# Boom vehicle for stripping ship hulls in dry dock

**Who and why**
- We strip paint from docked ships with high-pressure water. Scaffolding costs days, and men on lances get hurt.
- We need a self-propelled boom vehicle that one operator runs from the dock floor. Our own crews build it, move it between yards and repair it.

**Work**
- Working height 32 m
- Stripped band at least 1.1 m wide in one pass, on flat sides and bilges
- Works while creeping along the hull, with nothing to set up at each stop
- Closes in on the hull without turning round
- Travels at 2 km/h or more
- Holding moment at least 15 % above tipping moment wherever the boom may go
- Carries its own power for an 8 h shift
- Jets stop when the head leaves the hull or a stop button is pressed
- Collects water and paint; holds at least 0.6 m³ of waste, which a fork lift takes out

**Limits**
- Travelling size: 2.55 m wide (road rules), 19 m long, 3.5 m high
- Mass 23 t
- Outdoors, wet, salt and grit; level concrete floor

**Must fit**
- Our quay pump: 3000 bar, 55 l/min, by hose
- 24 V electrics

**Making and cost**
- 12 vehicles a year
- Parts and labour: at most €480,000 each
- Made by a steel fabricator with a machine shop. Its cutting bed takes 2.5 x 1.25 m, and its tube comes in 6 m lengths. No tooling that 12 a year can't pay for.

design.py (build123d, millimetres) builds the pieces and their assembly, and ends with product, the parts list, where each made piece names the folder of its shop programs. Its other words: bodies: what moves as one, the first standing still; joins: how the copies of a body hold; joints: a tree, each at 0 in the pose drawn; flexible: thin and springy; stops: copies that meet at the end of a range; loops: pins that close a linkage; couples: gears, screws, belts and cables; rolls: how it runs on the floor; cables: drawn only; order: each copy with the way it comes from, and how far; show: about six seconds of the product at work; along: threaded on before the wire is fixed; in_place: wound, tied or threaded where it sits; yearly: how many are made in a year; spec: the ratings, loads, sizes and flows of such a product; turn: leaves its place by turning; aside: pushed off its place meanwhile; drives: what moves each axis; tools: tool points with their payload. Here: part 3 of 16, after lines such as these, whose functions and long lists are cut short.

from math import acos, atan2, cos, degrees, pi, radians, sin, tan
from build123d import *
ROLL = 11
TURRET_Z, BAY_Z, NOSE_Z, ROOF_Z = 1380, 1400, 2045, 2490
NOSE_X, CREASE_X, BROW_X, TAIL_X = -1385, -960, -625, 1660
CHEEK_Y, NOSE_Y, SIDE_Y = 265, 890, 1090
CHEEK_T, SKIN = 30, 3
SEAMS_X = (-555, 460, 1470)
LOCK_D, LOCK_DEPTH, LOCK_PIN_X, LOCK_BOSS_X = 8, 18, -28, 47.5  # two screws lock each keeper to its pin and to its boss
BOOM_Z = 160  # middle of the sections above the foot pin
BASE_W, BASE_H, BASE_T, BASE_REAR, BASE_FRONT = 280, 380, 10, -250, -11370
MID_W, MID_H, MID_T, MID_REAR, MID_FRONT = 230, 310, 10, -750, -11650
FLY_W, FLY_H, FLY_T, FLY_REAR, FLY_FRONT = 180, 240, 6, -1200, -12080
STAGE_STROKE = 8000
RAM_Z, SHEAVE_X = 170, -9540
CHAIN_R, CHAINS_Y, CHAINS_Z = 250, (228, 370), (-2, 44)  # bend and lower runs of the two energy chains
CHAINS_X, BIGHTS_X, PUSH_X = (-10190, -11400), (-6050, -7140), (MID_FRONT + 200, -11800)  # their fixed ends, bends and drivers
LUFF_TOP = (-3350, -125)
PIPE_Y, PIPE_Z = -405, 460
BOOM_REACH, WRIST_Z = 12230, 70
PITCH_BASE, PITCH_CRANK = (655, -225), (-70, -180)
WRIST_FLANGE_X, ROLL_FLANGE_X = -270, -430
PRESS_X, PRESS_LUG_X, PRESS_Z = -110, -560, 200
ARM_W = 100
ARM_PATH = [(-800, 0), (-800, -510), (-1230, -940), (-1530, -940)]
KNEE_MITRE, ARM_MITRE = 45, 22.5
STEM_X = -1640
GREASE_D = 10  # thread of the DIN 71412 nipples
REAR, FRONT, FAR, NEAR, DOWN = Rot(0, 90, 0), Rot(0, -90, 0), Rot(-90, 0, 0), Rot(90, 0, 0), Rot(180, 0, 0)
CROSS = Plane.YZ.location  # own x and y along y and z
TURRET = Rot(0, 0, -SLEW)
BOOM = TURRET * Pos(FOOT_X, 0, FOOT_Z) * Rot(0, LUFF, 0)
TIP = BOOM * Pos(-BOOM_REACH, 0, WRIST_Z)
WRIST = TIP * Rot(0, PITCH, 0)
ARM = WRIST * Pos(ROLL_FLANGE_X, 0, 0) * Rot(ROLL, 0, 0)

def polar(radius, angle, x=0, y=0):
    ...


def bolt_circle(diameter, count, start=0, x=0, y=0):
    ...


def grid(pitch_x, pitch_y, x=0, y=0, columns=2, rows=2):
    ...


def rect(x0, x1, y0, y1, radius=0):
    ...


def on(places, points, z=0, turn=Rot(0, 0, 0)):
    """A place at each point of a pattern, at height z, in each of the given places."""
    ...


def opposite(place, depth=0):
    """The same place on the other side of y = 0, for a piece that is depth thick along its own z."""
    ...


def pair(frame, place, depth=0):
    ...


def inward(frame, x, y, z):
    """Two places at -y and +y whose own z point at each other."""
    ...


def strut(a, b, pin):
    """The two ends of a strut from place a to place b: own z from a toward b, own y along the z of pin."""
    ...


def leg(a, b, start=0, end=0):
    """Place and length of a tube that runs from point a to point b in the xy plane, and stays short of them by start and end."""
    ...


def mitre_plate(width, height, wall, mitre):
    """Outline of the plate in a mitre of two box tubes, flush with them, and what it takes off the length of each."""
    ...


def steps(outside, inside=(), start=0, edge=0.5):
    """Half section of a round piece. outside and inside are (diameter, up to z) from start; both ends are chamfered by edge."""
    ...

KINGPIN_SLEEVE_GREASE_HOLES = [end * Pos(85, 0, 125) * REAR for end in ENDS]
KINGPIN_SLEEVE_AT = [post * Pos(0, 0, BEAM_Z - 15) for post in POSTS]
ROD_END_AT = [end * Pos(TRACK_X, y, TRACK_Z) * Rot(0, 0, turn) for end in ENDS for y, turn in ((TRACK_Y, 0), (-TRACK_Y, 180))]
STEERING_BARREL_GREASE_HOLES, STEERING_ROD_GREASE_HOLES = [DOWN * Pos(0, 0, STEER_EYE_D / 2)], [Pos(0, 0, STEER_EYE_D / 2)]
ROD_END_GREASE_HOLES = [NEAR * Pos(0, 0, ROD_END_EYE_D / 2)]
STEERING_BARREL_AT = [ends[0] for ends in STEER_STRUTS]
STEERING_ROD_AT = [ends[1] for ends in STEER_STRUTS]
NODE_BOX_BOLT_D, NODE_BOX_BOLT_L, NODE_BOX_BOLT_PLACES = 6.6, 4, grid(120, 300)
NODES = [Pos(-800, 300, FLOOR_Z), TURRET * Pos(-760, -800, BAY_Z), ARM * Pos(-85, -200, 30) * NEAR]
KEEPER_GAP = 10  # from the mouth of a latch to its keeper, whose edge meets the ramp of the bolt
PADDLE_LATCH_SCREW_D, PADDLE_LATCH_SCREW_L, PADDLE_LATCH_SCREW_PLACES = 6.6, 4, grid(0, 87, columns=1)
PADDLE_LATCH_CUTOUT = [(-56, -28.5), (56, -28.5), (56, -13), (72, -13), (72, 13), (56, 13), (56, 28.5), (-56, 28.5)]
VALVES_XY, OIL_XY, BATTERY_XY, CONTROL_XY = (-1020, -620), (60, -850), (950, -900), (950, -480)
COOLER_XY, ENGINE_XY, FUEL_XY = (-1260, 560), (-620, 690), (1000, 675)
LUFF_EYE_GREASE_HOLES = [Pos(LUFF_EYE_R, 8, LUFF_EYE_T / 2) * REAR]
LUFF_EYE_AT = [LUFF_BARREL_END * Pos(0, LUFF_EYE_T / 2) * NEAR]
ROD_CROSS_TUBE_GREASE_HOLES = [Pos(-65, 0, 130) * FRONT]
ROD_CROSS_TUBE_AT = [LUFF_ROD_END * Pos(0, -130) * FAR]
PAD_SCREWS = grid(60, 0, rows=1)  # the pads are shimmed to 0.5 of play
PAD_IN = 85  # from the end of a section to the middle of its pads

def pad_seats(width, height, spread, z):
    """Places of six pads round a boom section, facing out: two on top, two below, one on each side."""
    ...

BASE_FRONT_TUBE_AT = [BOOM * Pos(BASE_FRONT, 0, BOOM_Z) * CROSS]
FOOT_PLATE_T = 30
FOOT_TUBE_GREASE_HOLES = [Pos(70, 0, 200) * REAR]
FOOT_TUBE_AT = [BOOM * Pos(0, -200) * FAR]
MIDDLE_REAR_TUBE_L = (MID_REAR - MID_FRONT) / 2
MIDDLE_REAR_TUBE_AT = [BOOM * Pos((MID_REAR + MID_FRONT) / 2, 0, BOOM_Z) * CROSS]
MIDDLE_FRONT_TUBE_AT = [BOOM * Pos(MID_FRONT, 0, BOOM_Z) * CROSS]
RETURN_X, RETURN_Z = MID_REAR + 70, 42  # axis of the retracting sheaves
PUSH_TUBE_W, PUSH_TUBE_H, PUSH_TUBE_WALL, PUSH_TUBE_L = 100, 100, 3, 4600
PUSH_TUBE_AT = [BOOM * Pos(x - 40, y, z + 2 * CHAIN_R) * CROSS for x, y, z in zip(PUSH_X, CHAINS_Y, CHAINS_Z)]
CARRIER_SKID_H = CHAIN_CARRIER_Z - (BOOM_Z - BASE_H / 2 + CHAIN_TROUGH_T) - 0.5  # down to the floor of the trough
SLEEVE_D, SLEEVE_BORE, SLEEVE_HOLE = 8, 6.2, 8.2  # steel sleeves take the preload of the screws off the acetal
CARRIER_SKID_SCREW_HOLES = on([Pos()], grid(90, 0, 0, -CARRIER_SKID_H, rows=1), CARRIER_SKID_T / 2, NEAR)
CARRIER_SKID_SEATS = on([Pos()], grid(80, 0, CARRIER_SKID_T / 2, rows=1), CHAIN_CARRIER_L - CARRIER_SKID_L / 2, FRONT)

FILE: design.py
CHAIN_CARRIER_SKID_HOLES = [seat * hole * Pos(0, 0, -CARRIER_SKID_H) for seat in CARRIER_SKID_SEATS for hole in CARRIER_SKID_SCREW_HOLES]
CHAIN_END_BODY, CHAIN_END_BODY_PLACES = (100, 50, 80), [(0, 0, 0)]
CHAIN_END_WAY, CHAIN_END_WAY_PLACES = (88, 38, 80), [(0, 0, 0)]
CHAIN_END_AT = [BOOM * Pos(*xyz) * CROSS for xyz in zip(CHAINS_X, CHAINS_Y, CHAINS_Z)] + on(PUSH_TUBE_AT, [(0, 0)], PUSH_TUBE_L)
MIDDLE_PIPE_BRACKET_T = 12
MIDDLE_PIPE_BRACKET_OUTLINE = [(0, BOOM_Z + MID_H / 2), (0, BOOM_Z + MID_H / 2 + 50), (PIPE_Y + 78, PIPE_Z - 70), (PIPE_Y + 78, PIPE_Z + 78, 75),
    (PIPE_Y - 78, PIPE_Z + 78, 75), (PIPE_Y - 78, BOOM_Z + MID_H / 2 + 30, 30), (-150, BOOM_Z + MID_H / 2)]
MIDDLE_PIPE_BRACKET_PIPE_D, MIDDLE_PIPE_BRACKET_PIPE_HOLES = 130, [(PIPE_Y, PIPE_Z)]
MIDDLE_PIPE_BRACKET_AT = [BOOM * Pos(MID_FRONT + 190, 0, 0) * CROSS]
MIDDLE_PIPE_OD, MIDDLE_PIPE_WALL = 110, 2  # two lengths, butt welded
MIDDLE_PIPE_L = 5340
MIDDLE_PIPE_AT = [BOOM * Pos(-11520 + k * MIDDLE_PIPE_L, PIPE_Y, PIPE_Z) * CROSS for k in range(2)]
MIDDLE_PIPE_MOUNT_PROFILE = steps([(146, 0), (130, 12), (146, 20), (118, 45)], [(MIDDLE_PIPE_OD, 45)], start=-8)
MIDDLE_PIPE_MOUNT_AT = on(MIDDLE_PIPE_BRACKET_AT, MIDDLE_PIPE_BRACKET_PIPE_HOLES)
MIDDLE_PIPE_CLIP_PROFILE = steps([(120, 42)], [(117.6, 42)], start=22, edge=0)
MIDDLE_TAIL_RING_PROFILE = steps([(115, 0)], [(110.1, 0)], start=-25)
MIDDLE_TAIL_RING_AT = [MIDDLE_PIPE_AT[1] * Pos(0, 0, MIDDLE_PIPE_L)]
MIDDLE_PIPE_GLAND_PROFILE = steps([(128, 90)], [(102, 10), (116, 22), (102, 29), (104, 44), (102, 50), (110.2, 90)], edge=1)
MIDDLE_PIPE_GLAND_AT = [MIDDLE_PIPE_AT[0] * Pos(0, 0, -50)]
MIDDLE_GUIDE_RING_PROFILE = steps([(104, 15)], [(101, 15)], edge=0)
MIDDLE_GUIDE_RING_GAP, MIDDLE_GUIDE_RING_GAP_PLACES = (20, 3, 15), [(51, 0, 0)]
MIDDLE_GUIDE_RING_AT = on(MIDDLE_PIPE_GLAND_AT, [(0, 0)], 29)
MIDDLE_PIPE_SEAL_PROFILE = steps([(118.4, 11)], [(100, 11)], edge=0)
MIDDLE_PIPE_SEAL_AT = on(MIDDLE_PIPE_GLAND_AT, [(0, 0)], 10.5)
RETURN_SHEAVE_PROFILE = steps([(116, 6), (101, 13), (116, 19)], [(25, 19)])
RETURN_SHEAVE_GROOVE_D, RETURN_SHEAVE_GROOVE_R, RETURN_SHEAVE_GROOVES_Z = 101, 3.5, [9.5]
RETURN_SHEAVE_AT = inward(BOOM, RETURN_X, 49.5, RETURN_Z)
RETURN_PIN_GRIP = 100
RETURN_PIN_PROFILE = steps([(35, 0), (24.95, RETURN_PIN_GRIP), (23.9, RETURN_PIN_GRIP + 1.3), (24.95, RETURN_PIN_GRIP + 7)], start=-6, edge=1)
RETURN_PIN_AT = [BOOM * Pos(RETURN_X, -50, RETURN_Z) * FAR]
CIRCLIP_25_T = 1.2
CIRCLIP_25_D = 32
CIRCLIP_25_BORE = 23.9
CIRCLIP_25_GAP = rect(0, 25, -2, 2)
CIRCLIP_25_AT = on(RETURN_PIN_AT, [(0, 0)], RETURN_PIN_GRIP)
MID_REAR_PADS = [MIDDLE_REAR_TUBE_AT[0] * seat for seat in pad_seats(MID_W, MID_H, 75, MIDDLE_REAR_TUBE_L - PAD_IN)]

# ---- Fly section and tip
FLY_REAR_TUBE_W, FLY_REAR_TUBE_H, FLY_REAR_TUBE_WALL = FLY_W, FLY_H, FLY_T  # two lengths, butt welded
FLY_REAR_TUBE_L = (FLY_REAR - FLY_FRONT) / 2
FLY_REAR_TUBE_PAD_D, FLY_REAR_TUBE_PAD_DEPTH = 9, FLY_T
FLY_REAR_TUBE_PAD_HOLES = on(pad_seats(FLY_W, FLY_H, 58, FLY_REAR_TUBE_L - 2 * PAD_IN), PAD_SCREWS)
FLY_REAR_TUBE_ANCHOR_D, FLY_REAR_TUBE_ANCHOR_DEPTH = 13.5, FLY_T
FLY_REAR_TUBE_ANCHOR_HOLES = [Pos(x, -FLY_H / 2, FLY_REAR_TUBE_L - 25) * NEAR for x in (-58, 58)]
FLY_REAR_TUBE_AT = [BOOM * Pos((FLY_REAR + FLY_FRONT) / 2, 0, BOOM_Z) * CROSS]
FLY_FRONT_TUBE_W, FLY_FRONT_TUBE_H, FLY_FRONT_TUBE_WALL = FLY_W, FLY_H, FLY_T  # two lengths, butt welded
FLY_FRONT_TUBE_L = (FLY_REAR - FLY_FRONT) / 2
FLY_FRONT_TUBE_AT = [BOOM * Pos(FLY_FRONT, 0, BOOM_Z) * CROSS]
TIP_PLATE_T = 15
TIP_PLATE_OUTLINE = [(530, 205), (120, 205, 20), (-60, 40, 50), (-55, -40, 50), (170, -240, 30), (460, -240), (715, -295, 50), (715, -180, 50),
    (450, -105), (450, -25), (530, -25)]
TIP_PLATE_PIN_D, TIP_PLATE_PIN_HOLES = 40, [(0, 0), PITCH_BASE]
TIP_PLATE_AT = pair(TIP, Pos(0, -FLY_W / 2) * NEAR, TIP_PLATE_T)
TIP_PLATE_PLUG_D, TIP_PLATE_PLUG_HOLES = 90, [(335, BOOM_Z - WRIST_Z)]  # welded all round to the tube behind it
TIP_DOUBLER_T, TIP_DOUBLER_OUTLINE = 10, rect(200, 440, -230, -100, 5)
TIP_DOUBLER_AT = on(TIP_PLATE_AT[:1], [(0, 0)], TIP_PLATE_T)
GUARD_X, GUARD_Y, GUARD_LOW, GUARD_TOP, GUARD_D, GUARD_WALL, GUARD_BEND_R = 150, 460, -300, 470, 35, 3, 105
GUARD_POST_OD, GUARD_POST_WALL = GUARD_D, GUARD_WALL
GUARD_POST_L = GUARD_TOP - GUARD_LOW - GUARD_D
GUARD_POST_AT = on([TIP], grid(0, FLY_W + 2 * TIP_PLATE_T + GUARD_D, GUARD_X, columns=1), GUARD_LOW + GUARD_D / 2)
GUARD_BOW_PATH = [(0, GUARD_LOW), (GUARD_Y, GUARD_LOW), (GUARD_Y, GUARD_TOP), (0, GUARD_TOP)]
GUARD_BOW_AT = pair(TIP, Pos(GUARD_X, 0) * CROSS)
VALVE_SHELF_T = 15
VALVE_SHELF_OUTLINE = rect(-110, 110, 0, 320, 5)
VALVE_SHELF_VALVE_D, VALVE_SHELF_VALVE_HOLES = 12, grid(120, 240, 0, 170)
VALVE_SHELF_AT = [TIP * Pos(300, FLY_W / 2 + TIP_PLATE_T, -228)]
INNER_PIPE_BRACKET_T = 12
INNER_PIPE_BRACKET_OUTLINE = [(0, BOOM_Z + FLY_H / 2), (0, BOOM_Z + FLY_H / 2 + 50), (PIPE_Y + 78, PIPE_Z - 70), (PIPE_Y + 78, PIPE_Z + 78, 75),
    (PIPE_Y - 78, PIPE_Z + 78, 75), (PIPE_Y - 78, BOOM_Z + FLY_H / 2 + 30, 30), (-150, BOOM_Z + FLY_H / 2)]
INNER_PIPE_BRACKET_PIPE_D, INNER_PIPE_BRACKET_PIPE_HOLES = 120, [(PIPE_Y, PIPE_Z)]
INNER_PIPE_BRACKET_AT = [BOOM * Pos(-11730, 0, 0) * CROSS]
INNER_PIPE_OD, INNER_PIPE_WALL = 100, 2  # two lengths, butt welded
INNER_PIPE_L = 5340
INNER_PIPE_AT = [BOOM * Pos(-11800 + k * INNER_PIPE_L, PIPE_Y, PIPE_Z) * CROSS for k in range(2)]
INNER_PIPE_MOUNT_PROFILE = steps([(136, 0), (120, 12), (136, 20), (108, 45)], [(INNER_PIPE_OD, 45)], start=-8)
INNER_PIPE_MOUNT_AT = on(INNER_PIPE_BRACKET_AT, INNER_PIPE_BRACKET_PIPE_HOLES)
INNER_PIPE_CLIP_PROFILE = steps([(110, 42)], [(107.6, 42)], start=22, edge=0)
INNER_TAIL_RING_PROFILE = steps([(105, 0)], [(100.1, 0)], start=-25)
INNER_TAIL_RING_AT = [INNER_PIPE_AT[1] * Pos(0, 0, INNER_PIPE_L)]
FLY_REAR_PADS = [FLY_REAR_TUBE_AT[0] * seat for seat in pad_seats(FLY_W, FLY_H, 58, FLY_REAR_TUBE_L - 2 * PAD_IN)]

# ---- Telescope drive
RAM = BOOM * Pos(MID_REAR - 200, 0, RAM_Z) * CROSS  # gland face; own z toward the foot
RAM_BORE, RAM_WALL, RAM_ROD_D, RAM_ROD_WALL = 125, 10, 110, 15  # bore and rod to ISO 3320
RAM_SHEAVE = SHEAVE_X - MID_REAR + 200
RAM_NOSE = RAM_SHEAVE - 112
RAM_SHIM_T, RAM_SHIM_OUTLINE = 3, rect(-55, 55, -55, 55, 5)
RAM_SHIM_BOLT_D, RAM_SHIM_BOLT_HOLES = 17.5, grid(60, 60)
RAM_BLOCK_Y = MID_W / 2 - MID_T - RAM_SHIM_T
RAM_SIDES = [Pos(0, 0, -60) * side * Pos(0, 0, RAM_BLOCK_Y) for side in (REAR, FRONT)]
RAM_SHIM_AT = [RAM * side for side in RAM_SIDES]
RAM_SHOE_T = 20
RAM_SHOE_QUARTER = [(74, 14), (82.5, 14), (82.5, 98, 5), (44, 98, 3), (44, 113, 5)]
RAM_SHOE_HALF = RAM_SHOE_QUARTER + [(-x, y, *r) for x, y, *r in RAM_SHOE_QUARTER[::-1]]
RAM_SHOE_OUTLINE = RAM_SHOE_HALF + [(-x, -y, *r) for x, y, *r in RAM_SHOE_HALF]
RAM_SHOE_SCREW_D, RAM_SHOE_SCREW_HOLES = SLEEVE_HOLE, grid(74, 120)
RAM_SHOE_SEAT = Pos(0, BOOM_Z - RAM_Z, RAM_NOSE) * DOWN
RAM_SHOE_AT = [RAM * RAM_SHOE_SEAT]
TELESCOPE_BARREL_SHOE_D, TELESCOPE_BARREL_SHOE_DEPTH = 6, 14
TELESCOPE_BARREL_SHOE_HOLES = on([RAM_SHOE_SEAT], RAM_SHOE_SCREW_HOLES)
TELESCOPE_BARREL_GLAND_BLOCK, TELESCOPE_BARREL_GLAND_BLOCK_PLACES = (2 * RAM_BLOCK_Y, 120, 120), [(0, 0, -120)]
TELESCOPE_BARREL_TUBE_D, TELESCOPE_BARREL_TUBE_L, TELESCOPE_BARREL_TUBE_PLACES = RAM_BORE + 2 * RAM_WALL, 8450, [Pos(0, 0, -8450)]
TELESCOPE_BARREL_CLEVIS, TELESCOPE_BARREL_CLEVIS_PLACES = (14, 180, 272), [(x, BOOM_Z - RAM_Z, RAM_NOSE) for x in (-37, 37)]
TELESCOPE_BARREL_BORE_D, TELESCOPE_BARREL_BORE_L, TELESCOPE_BARREL_BORE_PLACES = RAM_BORE, STAGE_STROKE + 100, [Pos(0, 0,
    -STAGE_STROKE - 410)]
TELESCOPE_BARREL_GLAND_D, TELESCOPE_BARREL_GLAND_L, TELESCOPE_BARREL_GLAND_PLACES = RAM_ROD_D + 0.1, 310, [Pos(0, 0, -310)]
TELESCOPE_BARREL_PIN_D, TELESCOPE_BARREL_PIN_L, TELESCOPE_BARREL_PIN_PLACES = 40, 88, [Pos(-44, BOOM_Z - RAM_Z, RAM_SHEAVE) * REAR]
TELESCOPE_BARREL_BOLT_D, TELESCOPE_BARREL_BOLT_DEPTH = 16, 28
TELESCOPE_BARREL_BOLT_HOLES = on(RAM_SIDES, RAM_SHIM_BOLT_HOLES)
TELESCOPE_BARREL_AT = [RAM]
RAM_PISTON, RAM_FOOT = -STAGE_STROKE - 310, 655  # the two ends of the rod's tube
TELESCOPE_ROD_PROFILE = steps([(RAM_BORE - 0.1, RAM_PISTON), (RAM_ROD_D, RAM_FOOT)], start=-STAGE_STROKE - 410)
TELESCOPE_ROD_FLANGE, TELESCOPE_ROD_FLANGE_PLACES = (130, 130, 45), [(0, 0, RAM_FOOT)]
TELESCOPE_ROD_BOLT_D, TELESCOPE_ROD_BOLT_DEPTH = 16, 25
TELESCOPE_ROD_BOLT_HOLES = on([Pos()], grid(80, 80), 700)
RAM_PORTS, RAM_PLUG = on([Pos()], grid(34, 0, 0, 8, rows=1), 750), Pos(0, -18, 745)  # their mouths, clear of the heads of the bolts
RAM_PORTS_D, RAM_PORT_L, RAM_PLUG_D, RAM_PLUG_L = (24, 22), 50, 12, 45  # 24 degree cone studs ISO 8434-1 S16 and S14, and a keyed M12 plug
RAM_FEEDS_D, RAM_FEEDS_L = (12, 10), (STAGE_STROKE + 1160, 100)  # through the piston to push, and into the hollow of the rod to pull
RAM_PIPE_D = 16  # carries the pushing oil through the hollow of the rod
TELESCOPE_ROD_OUTLET_D, TELESCOPE_ROD_OUTLET_DEPTH = 9, RAM_ROD_WALL + 1
TELESCOPE_ROD_OUTLET_HOLES = [Pos(RAM_ROD_D / 2, 0, RAM_PISTON + 8) * REAR]
TELESCOPE_ROD_AT = [RAM]
EXTEND_SHEAVE_PROFILE = steps([(216, 9), (191, 20), (216, 39), (191, 50), (216, 59)], [(40.05, 59)])
EXTEND_SHEAVE_GROOVE_D, EXTEND_SHEAVE_GROOVE_R, EXTEND_SHEAVE_GROOVES_Z = 191, 5.5, [14.5, 44.5]
EXTEND_SHEAVE_AT = [BOOM * Pos(SHEAVE_X, -29.5, BOOM_Z) * FAR]
SHEAVE_PIN_GRIP = 88.5
SHEAVE_PIN_PROFILE = steps([(50, 0), (39.95, SHEAVE_PIN_GRIP), (37.5, SHEAVE_PIN_GRIP + 1.85), (39.95, SHEAVE_PIN_GRIP + 7)], start=-6, edge=1)
SHEAVE_PIN_AT = [BOOM * Pos(SHEAVE_X, -44, BOOM_Z) * FAR]
CIRCLIP_40_T = 1.75
CIRCLIP_40_D = 49
CIRCLIP_40_BORE = 37.5
CIRCLIP_40_GAP = rect(0, 40, -2, 2)
CIRCLIP_40_AT = on(SHEAVE_PIN_AT, [(0, 0)], SHEAVE_PIN_GRIP)
FLY_ANCHOR_W, FLY_ANCHOR_H = 150, 40
FLY_ANCHOR_L = 40
FLY_ANCHOR_Z, FLY_ANCHOR_RETURN_UP = BOOM_Z - FLY_H / 2 + FLY_T + FLY_ANCHOR_H / 2, 10  # its middle
FLY_ANCHOR_EXTEND_D, FLY_ANCHOR_EXTEND_DEPTH = 16, 40
FLY_ANCHOR_EXTEND_HOLES = on([Pos()], grid(30, 0, 0, -1, rows=1), 0, DOWN)
FLY_ANCHOR_RETURN_D, FLY_ANCHOR_RETURN_DEPTH = 10, 40
FLY_ANCHOR_RETURN_HOLES = on([Pos()], grid(80, 0, 0, FLY_ANCHOR_RETURN_UP, rows=1), 40)
FLY_ANCHOR_SCREW_D, FLY_ANCHOR_SCREW_DEPTH = 12, 26
FLY_ANCHOR_SCREW_HOLES = [Pos(x, -FLY_ANCHOR_H / 2, 20) * NEAR for x in (-58, 58)]
FLY_ANCHOR_AT = [BOOM * Pos(FLY_REAR - 45, 0, FLY_ANCHOR_Z) * CROSS]
RAM_REST_T, RAM_REST_OUTLINE = 10, rect(-75, 75, -25, 25, 5)
RAM_REST_SCREW_D, RAM_REST_SCREW_HOLES = SLEEVE_HOLE, [(-62, -11), (62, 11)]  # clear of the bolts from below
RAM_REST_SEAT = Pos(0, FLY_ANCHOR_H / 2, FLY_ANCHOR_L / 2) * FAR
RAM_REST_AT = [FLY_ANCHOR_AT[0] * RAM_REST_SEAT]
FLY_ANCHOR_REST_D, FLY_ANCHOR_REST_DEPTH = 6, 11
FLY_ANCHOR_REST_HOLES = on([RAM_REST_SEAT], RAM_REST_SCREW_HOLES)
ROPE_TERMINAL_M16_PROFILE = steps([(16, 0), (20, 70)], start=-25)
ROPE_TERMINAL_M16_STUD_THREAD = (16, 0, -25)
ROPE_TERMINAL_M10_PROFILE = steps([(10, 0), (14, 70)], start=-25)
ROPE_TERMINAL_M10_STUD_THREAD = (10, 0, -25)
MID_FRONT_PADS = [MIDDLE_FRONT_TUBE_AT[0] * seat * Pos(0, 0, -MID_T) * DOWN for seat in pad_seats(MID_W, MID_H, 58, PAD_IN)]
MOUTH_ANCHOR_W, MOUTH_ANCHOR_H = 110, 22
MOUTH_ANCHOR_L = 40
MOUTH_ANCHOR_ROPE_D, MOUTH_ANCHOR_ROPE_DEPTH = 11, 40
MOUTH_ANCHOR_ROPE_HOLES = on([Pos()], grid(80, 0, 0, 1, rows=1), 40)
MOUTH_ANCHOR_SCREW_D, MOUTH_ANCHOR_SCREW_DEPTH = 12, 22
MOUTH_ANCHOR_SCREW_HOLES = [Pos(x, -11, 20) * NEAR for x in (-16, 16)]
MOUTH_ANCHOR_AT = [BOOM * Pos(BASE_FRONT + 25, 0, BOOM_Z - BASE_H / 2 + BASE_T + 11) * CROSS]
ROPE_ADJUSTER_M10_PROFILE = steps([(10, 30), (14, 100)], start=-60)
ROPE_ADJUSTER_M10_STUD_THREAD = (10, 30, -60)
ROPE_ADJUSTER_M10_TAIL_FLATS, ROPE_ADJUSTER_M10_TAIL_FROM, ROPE_ADJUSTER_M10_TAIL_TO = 7, -68, -60
ROPE_ADJUSTER_M10_AT = [MOUTH_ANCHOR_AT[0] * place for place in MOUTH_ANCHOR_ROPE_HOLES]
BASE_FRONT_PADS = [BASE_FRONT_TUBE_AT[0] * seat * Pos(0, 0, -BASE_T) * DOWN for seat in pad_seats(BASE_W, BASE_H, 75, PAD_IN)]
FOOT_PLATE_SENSOR_D, FOOT_PLATE_SENSOR_HOLES = 6, grid(70, 0, -420, 250, rows=1)
BOOM_ANGLE_SENSOR_FOOT, BOOM_ANGLE_SENSOR_FOOT_PLACES = (90, 50, 4), [(0, 0, 0)]
BOOM_ANGLE_SENSOR_CASE, BOOM_ANGLE_SENSOR_CASE_PLACES = (50, 50, 30), [(0, 0, 0)]
BOOM_ANGLE_SENSOR_SCREW_D, BOOM_ANGLE_SENSOR_SCREW_L, BOOM_ANGLE_SENSOR_SCREW_PLACES = 6.6, 4, grid(70, 0, rows=1)
BOOM_ANGLE_SENSOR_AT = [BOOM * Pos(-420, BASE_W / 2 + FOOT_PLATE_T, 250) * FAR]

# ---- Boom pins
FOOT_PIN_OD = 79.92
FOOT_PIN_L = 2 * (CHEEK_Y - 1)
FOOT_PIN_KEEPER_D, FOOT_PIN_KEEPER_DEPTH = 16, 30
FOOT_PIN_KEEPER_HOLES = [Pos(0, 0, FOOT_PIN_L), DOWN]
FOOT_PIN_LOCK_HOLES = on(FOOT_PIN_KEEPER_HOLES, [(LOCK_PIN_X, 0)])
FOOT_PIN_AT = [BOOM * FAR * Pos(0, 0, -FOOT_PIN_L / 2)]
FOOT_PIN_ENDS = [FOOT_PIN_AT[0] * place for place in FOOT_PIN_KEEPER_HOLES]
LUFF_TOP_PIN_OD = 79.92
LUFF_TOP_PIN_L = 340
LUFF_TOP_PIN_KEEPER_D, LUFF_TOP_PIN_KEEPER_DEPTH = 16, 30
LUFF_TOP_PIN_KEEPER_HOLES = [Pos(0, 0, LUFF_TOP_PIN_L), DOWN]
LUFF_TOP_PIN_LOCK_HOLES = on(LUFF_TOP_PIN_KEEPER_HOLES, [(LOCK_PIN_X, 0)])
LUFF_TOP_PIN_AT = [BOOM * Pos(LUFF_TOP[0], 0, LUFF_TOP[1]) * FAR * Pos(0, 0, -LUFF_TOP_PIN_L / 2)]
LUFF_TOP_PIN_ENDS = [LUFF_TOP_PIN_AT[0] * place for place in LUFF_TOP_PIN_KEEPER_HOLES]
GREASE_NIPPLE_PROFILE = steps([(GREASE_D, 44), (5, 48), (6.5, 52)], start=-10)
GREASE_NIPPLE_STUD_THREAD = (GREASE_D, 0, -10)
GREASE_NIPPLE_HEAD_FLATS, GREASE_NIPPLE_HEAD_FROM, GREASE_NIPPLE_HEAD_TO = 11, 38, 44

GREASE_NIPPLE_AT = [*(sleeve * hole for sleeve in KINGPIN_SLEEVE_AT for hole in KINGPIN_SLEEVE_GREASE_HOLES),
    FOOT_TUBE_AT[0] * FOOT_TUBE_GREASE_HOLES[0], ROD_CROSS_TUBE_AT[0] * ROD_CROSS_TUBE_GREASE_HOLES[0], LUFF_EYE_AT[0] * LUFF_EYE_GREASE_HOLES[0],
    *(eye * STEERING_BARREL_GREASE_HOLES[0] for eye in STEERING_BARREL_AT), *(eye * STEERING_ROD_GREASE_HOLES[0] for eye in STEERING_ROD_AT),
    *(eye * ROD_END_GREASE_HOLES[0] for eye in ROD_END_AT)]

# ---- Housings
SLOPE = degrees(atan2(ROOF_Z - NOSE_Z, BROW_X - NOSE_X))
SPLAY = degrees(atan2(SIDE_Y - NOSE_Y, CREASE_X - NOSE_X))
CREASE_Z = NOSE_Z + (CREASE_X - NOSE_X) * tan(radians(SLOPE))
SPLAY_L = (CREASE_X - NOSE_X) / cos(radians(SPLAY))
NOSE_FACE = Pos(NOSE_X, -575, 1705) * Rot(0, 0, -90) * NEAR  # middle of the near louvre
SPLAY_FACE = Pos(NOSE_X, -NOSE_Y) * Rot(0, 0, -SPLAY) * NEAR
SIDE_FACE = Pos(0, -SIDE_Y) * NEAR
LOUVRE_SCREWS = grid(470, 530)
HINGES_Z = (1620, 2260)
FRONT_LATCH, REAR_LATCH = (170, 1700), (600, 1850)
NEAR_HOOD_T, NEAR_HOOD_BEND_R = SKIN, 4
NEAR_HOOD_PATH = [(SEAMS_X[0] - 25, ROOF_Z), (BROW_X, ROOF_Z), (NOSE_X, NOSE_Z), (NOSE_X, TURRET_Z)]
NEAR_HOOD_FROM, NEAR_HOOD_TO = CHEEK_Y, SIDE_Y
NEAR_HOOD_SPLAY_PLANE = Pos(NOSE_X, NOSE_Z) * Rot(0, 0, SLOPE) * NEAR
NEAR_HOOD_SPLAY = [(-900, NOSE_Y), (8, NOSE_Y), ((CREASE_X - NOSE_X) / cos(radians(SLOPE)), SIDE_Y), (-900, SIDE_Y + 50)]
NEAR_HOOD_WINDOW_PLANE = NEAR.inverse() * NOSE_FACE
NEAR_HOOD_WINDOW = rect(-220, 220, -255, 255, 10)
NEAR_HOOD_LOUVRE_D, NEAR_HOOD_LOUVRE_DEPTH = 9, SKIN
NEAR_HOOD_LOUVRE_HOLES = on([NEAR.inverse() * NOSE_FACE], LOUVRE_SCREWS)
NEAR_FRONT_DOOR_T, NEAR_FRONT_DOOR_BEND_R = SKIN, 4
NEAR_FRONT_DOOR_PATH = [polar(12, -SPLAY, NOSE_X, -NOSE_Y), (CREASE_X, -SIDE_Y), (SEAMS_X[0] - 4, -SIDE_Y)]
NEAR_FRONT_DOOR_FROM, NEAR_FRONT_DOOR_TO = TURRET_Z, ROOF_Z - 8
NEAR_FRONT_DOOR_SPLAY_TOP_PLANE = SPLAY_FACE
NEAR_FRONT_DOOR_SPLAY_TOP = [(0, NOSE_Z - 10), (SPLAY_L - 6, CREASE_Z - 12), (SPLAY_L + 3, CREASE_Z - 12), (SPLAY_L + 3, ROOF_Z), (0, ROOF_Z)]
NEAR_FRONT_DOOR_SIDE_TOP_PLANE = SIDE_FACE
NEAR_FRONT_DOOR_SIDE_TOP = [(CREASE_X - 3, CREASE_Z - 12), (CREASE_X + 6, CREASE_Z - 12), (BROW_X + 2, ROOF_Z - 8), (BROW_X + 2, ROOF_Z),
    (CREASE_X - 3, ROOF_Z)]
NEAR_FRONT_DOOR_LATCH_PLANE = SPLAY_FACE * Pos(*FRONT_LATCH) * Rot(0, 0, 180)
NEAR_FRONT_DOOR_LATCH = PADDLE_LATCH_CUTOUT
NEAR_FRONT_DOOR_NUT_D, NEAR_FRONT_DOOR_NUT_DEPTH = 9, SKIN
NEAR_FRONT_DOOR_NUT_HOLES = on([SPLAY_FACE * Pos(*FRONT_LATCH)], PADDLE_LATCH_SCREW_PLACES)
NEAR_ROOF_T = SKIN
NEAR_ROOF_OUTLINE = rect(SEAMS_X[0] - 25, TAIL_X, -SIDE_Y, -CHEEK_Y)
NEAR_ROOF_FILLER_D, NEAR_ROOF_FILLER_HOLES = 150, [OIL_XY]
FAR_ROOF_T = SKIN
FAR_ROOF_OUTLINE = rect(SEAMS_X[0] - 25, TAIL_X, CHEEK_Y, SIDE_Y)
FAR_ROOF_EXHAUST_D, FAR_ROOF_EXHAUST_HOLES = 90, [(ENGINE_XY[0] + 400, ENGINE_XY[1] + 220)]
FAR_ROOF_FILLER_D, FAR_ROOF_FILLER_HOLES = 150, [FUEL_XY]
FAR_ROOF_BEACON_D, FAR_ROOF_BEACON_HOLES = 9, bolt_circle(130, 3, 0, 1400, 530)
FAR_ROOF_LEAD_D, FAR_ROOF_LEAD_HOLES = 16, [(1400, 530)]
TAIL_PANEL_T, TAIL_PANEL_BEND_R = SKIN, 4
TAIL_PANEL_PATH = [(SEAMS_X[2] + 9, -SIDE_Y), (TAIL_X, -SIDE_Y), (TAIL_X, -CHEEK_Y)]
TAIL_PANEL_FROM, TAIL_PANEL_TO = 0, ROOF_Z - SKIN - TURRET_Z
INNER_PANEL_T = SKIN
INNER_PANEL_OUTLINE = [(NOSE_X + SKIN, 1950), (900, 1950), (900, ROOF_Z - SKIN), (BROW_X + 1, ROOF_Z - SKIN, 6), (NOSE_X + SKIN, NOSE_Z - 2, 6)]
SIDE_PANEL_T = SKIN
SIDE_PANEL_OUTLINE = rect(SEAMS_X[0] + 4, SEAMS_X[1] - 4, TURRET_Z, ROOF_Z - SKIN - 1)
SIDE_PANEL_SCREW_D, SIDE_PANEL_SCREW_HOLES = 7.5, [(x, z) for x in (SEAMS_X[0] + 14, SEAMS_X[1] - 14) for z in (1487.5, 2407.5)]
SIDE_PANEL_NOTCH = rect(-10, 10, -27, 27)
SIDE_PANEL_NOTCH_PLACES = [(SEAMS_X[0], z) for z in HINGES_Z]
ENGINE_PANEL_T = SKIN
ENGINE_PANEL_OUTLINE = SIDE_PANEL_OUTLINE
ENGINE_PANEL_SCREW_D, ENGINE_PANEL_SCREW_HOLES = SIDE_PANEL_SCREW_D, SIDE_PANEL_SCREW_HOLES
ENGINE_PANEL_NOTCH = SIDE_PANEL_NOTCH
ENGINE_PANEL_NOTCH_PLACES = SIDE_PANEL_NOTCH_PLACES
ENGINE_PANEL_SLOT = rect(-400, 400, -5, 5)
ENGINE_PANEL_SLOT_PLACES = grid(0, 30, -45, 1950, columns=1, rows=24)
REAR_DOOR_T = SKIN
REAR_DOOR_OUTLINE = rect(SEAMS_X[1] + 4, SEAMS_X[2] - 4, TURRET_Z, ROOF_Z - 8, 5)
REAR_DOOR_LATCH = [(-x, -y) for x, y in PADDLE_LATCH_CUTOUT]
REAR_DOOR_LATCH_PLACES = [REAR_LATCH]
REAR_DOOR_NUT_D, REAR_DOOR_NUT_HOLES = 9, grid(0, 87, *REAR_LATCH, columns=1)
HOUSING_POST_W, HOUSING_POST_H, HOUSING_POST_WALL = 50, 50, 3
HOUSING_POST_L = ROOF_Z - SKIN - BAY_Z - 8
PANEL_POST_W, PANEL_POST_H, PANEL_POST_WALL = 50, 50, 3
PANEL_POST_L = HOUSING_POST_L
PANEL_POST_NUT_D, PANEL_POST_NUT_DEPTH = 9, 3
PANEL_POST_NUT_HOLES = [Pos(14, -25, HOUSING_POST_L / 2 + z) * NEAR for z in (-460, 460)]
DOOR_KEEPER_W, DOOR_KEEPER_H = 40, 8
DOOR_KEEPER_L = 60 - KEEPER_GAP
NOSE_KEEPER_T = 12
NOSE_KEEPER_OUTLINE = [(9, 5), polar(3, 90 - SPLAY, *polar(14, -SPLAY)), *(polar(depth, 90 - SPLAY, *polar(109, -SPLAY)) for depth in (3, 11)),
    polar(11, 90 - SPLAY, *polar(90, -SPLAY)), (44, 5)]
NOSE_POST_W, NOSE_POST_H, NOSE_POST_WALL = 50, 50, 3
NOSE_POST_L = 600
POST_FOOT_T = 8
POST_FOOT_OUTLINE = rect(-25, 25, -25, 25, 6)
POST_FOOT_SCREW_D, POST_FOOT_SCREW_HOLES = 12, [(0, 0)]
LOUVRE_T = 2
LOUVRE_OUTLINE = rect(-250, 250, -280, 280, 10)
LOUVRE_SLOT = rect(-215, 215, -6, 6)
LOUVRE_SLOT_PLACES = grid(0, 25, columns=1, rows=20)
LOUVRE_SCREW_D, LOUVRE_SCREW_HOLES = 6.6, LOUVRE_SCREWS
HINGE_PLATE_T, HINGE_PLATE_OUTLINE = 4, rect(14, 60, -50, 50, 5)
HINGE_PLATE_AT = [place for z in HINGES_Z for place in pair(TURRET, SIDE_FACE * Pos(SEAMS_X[0], z), HINGE_PLATE_T)]
NEAR_ROOF_AT = [TURRET * Pos(0, 0, ROOF_Z - SKIN)]
NEAR_HOOD_AT = [TURRET * NEAR]
NEAR_LATCHES = [TURRET * SPLAY_FACE * Pos(*FRONT_LATCH) * Rot(0, 0, 180), TURRET * SIDE_FACE * Pos(*REAR_LATCH) * Rot(0, 0, 180)]
NEAR_HINGES = [TURRET * SIDE_FACE * Pos(x, z, -SKIN) for x in SEAMS_X[::2] for z in HINGES_Z]
NEAR_PANEL_SCREWS = [TURRET * SIDE_FACE * Pos(x, z) for x, z in SIDE_PANEL_SCREW_HOLES]
NEAR_FRONT_DOOR_AT = [TURRET * Pos()]
FAR_ROOF_AT = [TURRET * Pos(0, 0, ROOF_Z - SKIN)]
FAR_HOOD_AT = [TURRET * opposite(NEAR)]
FAR_LATCHES = [TURRET * opposite(SPLAY_FACE * Pos(*FRONT_LATCH) * Rot(0, 0, 180)) * DOWN,
    TURRET * opposite(SIDE_FACE * Pos(*REAR_LATCH) * Rot(0, 0, 180)) * DOWN]
FAR_HINGES = [TURRET * opposite(SIDE_FACE * Pos(x, z, -SKIN)) * DOWN for x in SEAMS_X[::2] for z in HINGES_Z]
FAR_PANEL_SCREWS = [TURRET * opposite(SIDE_FACE * Pos(x, z)) * DOWN for x, z in SIDE_PANEL_SCREW_HOLES]
FAR_FRONT_DOOR_AT = [TURRET * opposite(Pos())]
ENGINE_PANEL_AT = [TURRET * opposite(SIDE_FACE * Pos(0, 0, -SKIN), SKIN)]
BEACON_PROFILE = steps([(150, 4), (105, 40), (95, 150)], edge=1)
BEACON_SCREW_D, BEACON_SCREW_L, BEACON_SCREW_PLACES = 6.6, 4, bolt_circle(130, 3)
BEACON_AT = [TURRET * Pos(1400, 530, ROOF_Z)]

# ---- Wrist
TIP_VALVE_BLOCK_FOOT, TIP_VALVE_BLOCK_FOOT_PLACES = (160, 280, 10), [(0, 0, 0)]
TIP_VALVE_BLOCK_BODY, TIP_VALVE_BLOCK_BODY_PLACES = (110, 180, 110), [(0, 0, 10)]
TIP_VALVE_BLOCK_COIL_D, TIP_VALVE_BLOCK_COIL_L, TIP_VALVE_BLOCK_COIL_PLACES = 38, 60, on([Pos()], grid(60, 40, rows=4), 120)
TIP_VALVE_BLOCK_BOLT_D, TIP_VALVE_BLOCK_BOLT_L, TIP_VALVE_BLOCK_BOLT_PLACES = 13.5, 10, grid(120, 240)
TIP_VALVE_BLOCK_AT = [VALVE_SHELF_AT[0] * Pos(0, 170, VALVE_SHELF_T)]
PITCH_BARREL_END, PITCH_ROD_END = strut(TIP * Pos(PITCH_BASE[0], 0, PITCH_BASE[1]), WRIST * Pos(PITCH_CRANK[0], 0, PITCH_CRANK[1]), TIP * NEAR)
WRIST_FLANGE_T = 20
WRIST_FLANGE_D = 310
ROLL_PILOT_D, ROLL_PILOT_L = 80, 8  # on both faces of the roll drive
WRIST_FLANGE_BOLT_D, WRIST_FLANGE_BOLT_HOLES = 13.5, bolt_circle(275, 8)
WRIST_FLANGE_AT = [WRIST * Pos(WRIST_FLANGE_X, 0) * CROSS]
WRIST_CHEEK_T = 15
WRIST_CHEEK_OUTLINE = [(WRIST_FLANGE_X + 20, 115), (WRIST_FLANGE_X + 20, -115), (-160, -130, 20), (-105, -235, 42), (-25, -215, 42), (70, 55, 52)]
WRIST_CHEEK_TUBE_D, WRIST_CHEEK_TUBE_HOLES = 70.2, [(0, 0)]
WRIST_CHEEK_PIN_D, WRIST_CHEEK_PIN_HOLES = 40, [PITCH_CRANK]
WRIST_CHEEK_AT = pair(WRIST, Pos(0, -60) * NEAR, WRIST_CHEEK_T)
WRIST_RIB_T = 10
WRIST_RIB_OUTLINE = [(0, 0), (170, 0), (170, -8), (0, -45)]
WRIST_RIB_AT = pair(WRIST, Pos(WRIST_FLANGE_X + 20, -75, -5), WRIST_RIB_T)
WRIST_TUBE_PROFILE = steps([(70, 166)], [(48, 42), (45, 124), (48, 166)])
WRIST_TUBE_AT = [WRIST * Pos(0, -83) * FAR]
WRIST_BUSH_PROFILE = steps([(65, 0), (48.08, 40)], [(40.08, 40)], start=-6.5)
WRIST_BUSH_AT = inward(WRIST, 0, 83, 0)
PITCH_BARREL_PROFILE = steps([(120, 494)], [(0, 48), (100, 437), (50.1, 494)], start=34, edge=2)
PITCH_BARREL_EYE_D, PITCH_BARREL_EYE_L, PITCH_BARREL_EYE_PLACES = 64, 179, [Pos(0, -89.5) * FAR]
PITCH_BARREL_NECK, PITCH_BARREL_NECK_PLACES = (42, 96, 36), [(0, 0, 0)]
PITCH_BARREL_VALVE, PITCH_BARREL_VALVE_PLACES = (24, 30, 50), [(68, 0, 78)]
PITCH_BARREL_PIN_D, PITCH_BARREL_PIN_L, PITCH_BARREL_PIN_PLACES = 40, 179, [Pos(0, -89.5) * FAR]
PITCH_ROD_PROFILE = steps([(99.9, -440), (50, -34)], start=-480)
PITCH_ROD_EYE_D, PITCH_ROD_EYE_L, PITCH_ROD_EYE_PLACES = 64, 119, [Pos(0, -59.5) * FAR]
PITCH_ROD_NECK, PITCH_ROD_NECK_PLACES = (34, 34, 36), [(0, 0, -36)]
PITCH_ROD_PIN_D, PITCH_ROD_PIN_L, PITCH_ROD_PIN_PLACES = 40, 119, [Pos(0, -59.5) * FAR]
PITCH_BARREL_AT = [PITCH_BARREL_END]
PITCH_ROD_AT = [PITCH_ROD_END]
CRANK_PIN_GRIP = 150.5
CRANK_PIN_PROFILE = steps([(50, 0), (39.95, CRANK_PIN_GRIP), (37.5, CRANK_PIN_GRIP + 1.85), (39.95, CRANK_PIN_GRIP + 7)], start=-6, edge=1)
CRANK_PIN_AT = [WRIST * Pos(PITCH_CRANK[0], -75, PITCH_CRANK[1]) * FAR]
TIP_PIN_GRIP = FLY_W + 2 * TIP_PLATE_T + 0.5
TIP_PIN_PROFILE = steps([(50, 0), (39.95, TIP_PIN_GRIP), (37.5, TIP_PIN_GRIP + 1.85), (39.95, TIP_PIN_GRIP + 7)], start=-6, edge=1)
TIP_PIN_AT = [TIP * Pos(x, -FLY_W / 2 - TIP_PLATE_T, z) * FAR for x, z in TIP_PLATE_PIN_HOLES]
ROLL_DRIVE_CASE_PROFILE = steps([(310, 25), (370, 125)], [(0, 40), (300.1, 100.1), (260.1, 125)], edge=3)
ROLL_DRIVE_CASE_WORM_HOUSING_D, ROLL_DRIVE_CASE_WORM_HOUSING_L, ROLL_DRIVE_CASE_WORM_HOUSING_PLACES = 125, 380, [Pos(-190, 225, 75) * REAR]
ROLL_DRIVE_CASE_WEB, ROLL_DRIVE_CASE_WEB_PLACES = (240, 120, 90), [(0, 170, 30)]
ROLL_DRIVE_CASE_WORM_WHEEL_D, ROLL_DRIVE_CASE_WORM_WHEEL_L, ROLL_DRIVE_CASE_WORM_WHEEL_PLACES = 300.1, 60.1, [Pos(0, 0, 40)]
ROLL_DRIVE_CASE_NECK_D, ROLL_DRIVE_CASE_NECK_L, ROLL_DRIVE_CASE_NECK_PLACES = 260.1, 25, [Pos(0, 0, 100)]
ROLL_DRIVE_CASE_MOTOR_D, ROLL_DRIVE_CASE_MOTOR_L, ROLL_DRIVE_CASE_MOTOR_PLACES = 100, 150, [Pos(190, 225, 75) * REAR]
ROLL_DRIVE_CASE_PORTS, ROLL_DRIVE_CASE_PORTS_PLACES = (60, 50, 60), [(290, 285, 45)]
ROLL_DRIVE_CASE_ENCODER_D, ROLL_DRIVE_CASE_ENCODER_L, ROLL_DRIVE_CASE_ENCODER_PLACES = 60, 40, [Pos(-230, 225, 75) * REAR]
ROLL_DRIVE_CASE_BOLT_D, ROLL_DRIVE_CASE_BOLT_DEPTH = 12, 22
ROLL_DRIVE_CASE_BOLT_HOLES = on([Pos()], WRIST_FLANGE_BOLT_HOLES, 0, DOWN)
ROLL_DRIVE_CASE_AT = [WRIST * Pos(WRIST_FLANGE_X, 0) * Rot(0, 0, 180) * CROSS]
ROLL_DRIVE_OUTPUT_PROFILE = steps([(300, 100), (260, 126), (300, WRIST_FLANGE_X - ROLL_FLANGE_X)], start=40.1)
ROLL_DRIVE_OUTPUT_BOLT_D, ROLL_DRIVE_OUTPUT_BOLT_DEPTH = 12, 24
ROLL_DRIVE_OUTPUT_BOLT_HOLES = on([Pos()], bolt_circle(260, 12, 15), WRIST_FLANGE_X - ROLL_FLANGE_X)
ROLL_DRIVE_OUTPUT_AT = [ROLL_DRIVE_CASE_AT[0] * Rot(0, 0, -ROLL)]
ROLL_FLANGE_T = 20
ROLL_FLANGE_D = 300
ROLL_FLANGE_BOLT_D, ROLL_FLANGE_BOLT_HOLES = 13.5, bolt_circle(260, 12, 15)
ROLL_FLANGE_AT = [ARM * Pos(-ROLL_FLANGE_T, 0) * CROSS]
PRESS_CHEEK_T = 12
PRESS_CHEEK_OUTLINE = [(-ROLL_FLANGE_T, -110), (-ROLL_FLANGE_T, 130), (PRESS_X + 40, PRESS_Z + 38, 30), (PRESS_X - 40, PRESS_Z + 38, 30),
    (PRESS_X - 55, -55, 45)]
PRESS_CHEEK_PIVOT_D, PRESS_CHEEK_PIVOT_HOLES = 40, [(PRESS_X, 0)]
PRESS_CHEEK_CYLINDER_D, PRESS_CHEEK_CYLINDER_HOLES = 25, [(PRESS_X, PRESS_Z)]
PRESS_CHEEK_AT = pair(ARM, Pos(0, -63) * NEAR, PRESS_CHEEK_T)
NODE_STAY_W, NODE_STAY_H, NODE_STAY_WALL = 50, 50, 4
NODE_STAY_L = 119
NODE_STAY_AT = [ARM * Pos(-85, -75, 145) * NEAR]
NODE_PLATE_T = 6
NODE_PLATE_OUTLINE = rect(-75, 75, -162, 162, 8)
NODE_PLATE_SCREW_D, NODE_PLATE_SCREW_HOLES = 6, NODE_BOX_BOLT_PLACES
NODE_PLATE_AT = [NODES[2] * Pos(0, 0, -NODE_PLATE_T)]

# ---- Pressing arm
ARM_WALL = 4
KNEE_PLATE_OUTLINE, KNEE_CUT = mitre_plate(ARM_W, ARM_W, ARM_WALL, KNEE_MITRE)
ARM_MITRE_PLATE_OUTLINE, ARM_CUT = mitre_plate(ARM_W, ARM_W, ARM_WALL, ARM_MITRE)
PRESS_LINK_W, PRESS_LINK_H, PRESS_LINK_WALL = ARM_W, ARM_W, 8
PRESS_LINK_PLACE, PRESS_LINK_L = leg((PRESS_X - 60, 0), ARM_PATH[0], end=KNEE_CUT)
PRESS_LINK_MITRES = (0, -KNEE_MITRE)
PRESS_LINK_VENT_D, PRESS_LINK_VENT_DEPTH = 5, PRESS_LINK_WALL  # vents the whole arm, from below
PRESS_LINK_VENT_HOLES = [Pos(0, -PRESS_LINK_H / 2, 25) * NEAR]
PRESS_LINK_AT = [ARM * PRESS_LINK_PLACE]
KNEE_PLATE_AT = on(PRESS_LINK_AT, [(0, 0)], PRESS_LINK_L, Rot(0, KNEE_MITRE, 0))
LINK_EYE_T = ARM_W
LINK_EYE_OUTLINE = [(-60, -ARM_W / 2), (50, -ARM_W / 2, 48), (50, ARM_W / 2, 48), (-60, ARM_W / 2)]
LINK_EYE_BUSH_D, LINK_EYE_BUSH_HOLES = 48, [(0, 0)]
LINK_EYE_AT = [ARM * Pos(PRESS_X, ARM_W / 2) * NEAR]
PRESS_LUG_T = 20
PRESS_LUG_OUTLINE = [(-150, 0), (40, 0), (40, 188, 32), (-28, 188, 32)]
PRESS_LUG_PIN_D, PRESS_LUG_PIN_HOLES = 25, [(0, PRESS_Z - ARM_W / 2)]
PRESS_LUG_AT = pair(ARM, Pos(PRESS_LUG_X, -26, ARM_W / 2) * NEAR, PRESS_LUG_T)
ARM_ROOT_W, ARM_ROOT_H, ARM_ROOT_WALL = ARM_W, ARM_W, ARM_WALL
ARM_ROOT_PLACE, ARM_ROOT_L = leg(*ARM_PATH[0:2], KNEE_CUT, ARM_CUT)
ARM_ROOT_MITRES = (KNEE_MITRE, ARM_MITRE)
ARM_ROOT_AT = [ARM * ARM_ROOT_PLACE]
ARM_DIAGONAL_W, ARM_DIAGONAL_H, ARM_DIAGONAL_WALL = ARM_W, ARM_W, ARM_WALL
ARM_DIAGONAL_PLACE, ARM_DIAGONAL_L = leg(*ARM_PATH[1:3], ARM_CUT, ARM_CUT)
ARM_DIAGONAL_MITRES = (-ARM_MITRE, ARM_MITRE)
ARM_DIAGONAL_AT = [ARM * ARM_DIAGONAL_PLACE]
ARM_END_W, ARM_END_H, ARM_END_WALL = ARM_W, ARM_W, ARM_WALL
ARM_END_PLACE, ARM_END_L = leg(*ARM_PATH[2:4], ARM_CUT)
ARM_END_MITRES = (-ARM_MITRE, 0)
ARM_END_AT = [ARM * ARM_END_PLACE]
ARM_MITRE_PLATE_AT = [tube * Pos(0, 0, length) * Rot(0, -ARM_MITRE, 0)
    for tube, length in ((ARM_ROOT_AT[0], ARM_ROOT_L), (ARM_DIAGONAL_AT[0], ARM_DIAGONAL_L))]
STEM_STOP_R = 80
STEM_BLOCK_T = ARM_W
STEM_BLOCK_OUTLINE = rect(-70, ARM_PATH[3][0] - STEM_X, -ARM_W / 2, ARM_W / 2)
STEM_BLOCK_BUSH_D, STEM_BLOCK_BUSH_HOLES = 80, [(0, 0)]
STEM_BLOCK_STOP_D, STEM_BLOCK_STOP_DEPTH = 12, 20
STEM_BLOCK_STOP_HOLES = [Pos(STEM_STOP_R, 0) * DOWN]
STEM_BLOCK_GREASE_D, STEM_BLOCK_GREASE_DEPTH = 10, 37
STEM_BLOCK_GREASE_HOLES = [Pos(-70, 0, ARM_W / 2) * FRONT]
STEM_BLOCK_AT = [ARM * Pos(STEM_X, ARM_PATH[3][1] + ARM_W / 2) * NEAR]
STEM_SLEEVE_L = 100
STEM_SLEEVE_PROFILE = steps([(98, STEM_SLEEVE_L)], [(80, STEM_SLEEVE_L)], edge=1)
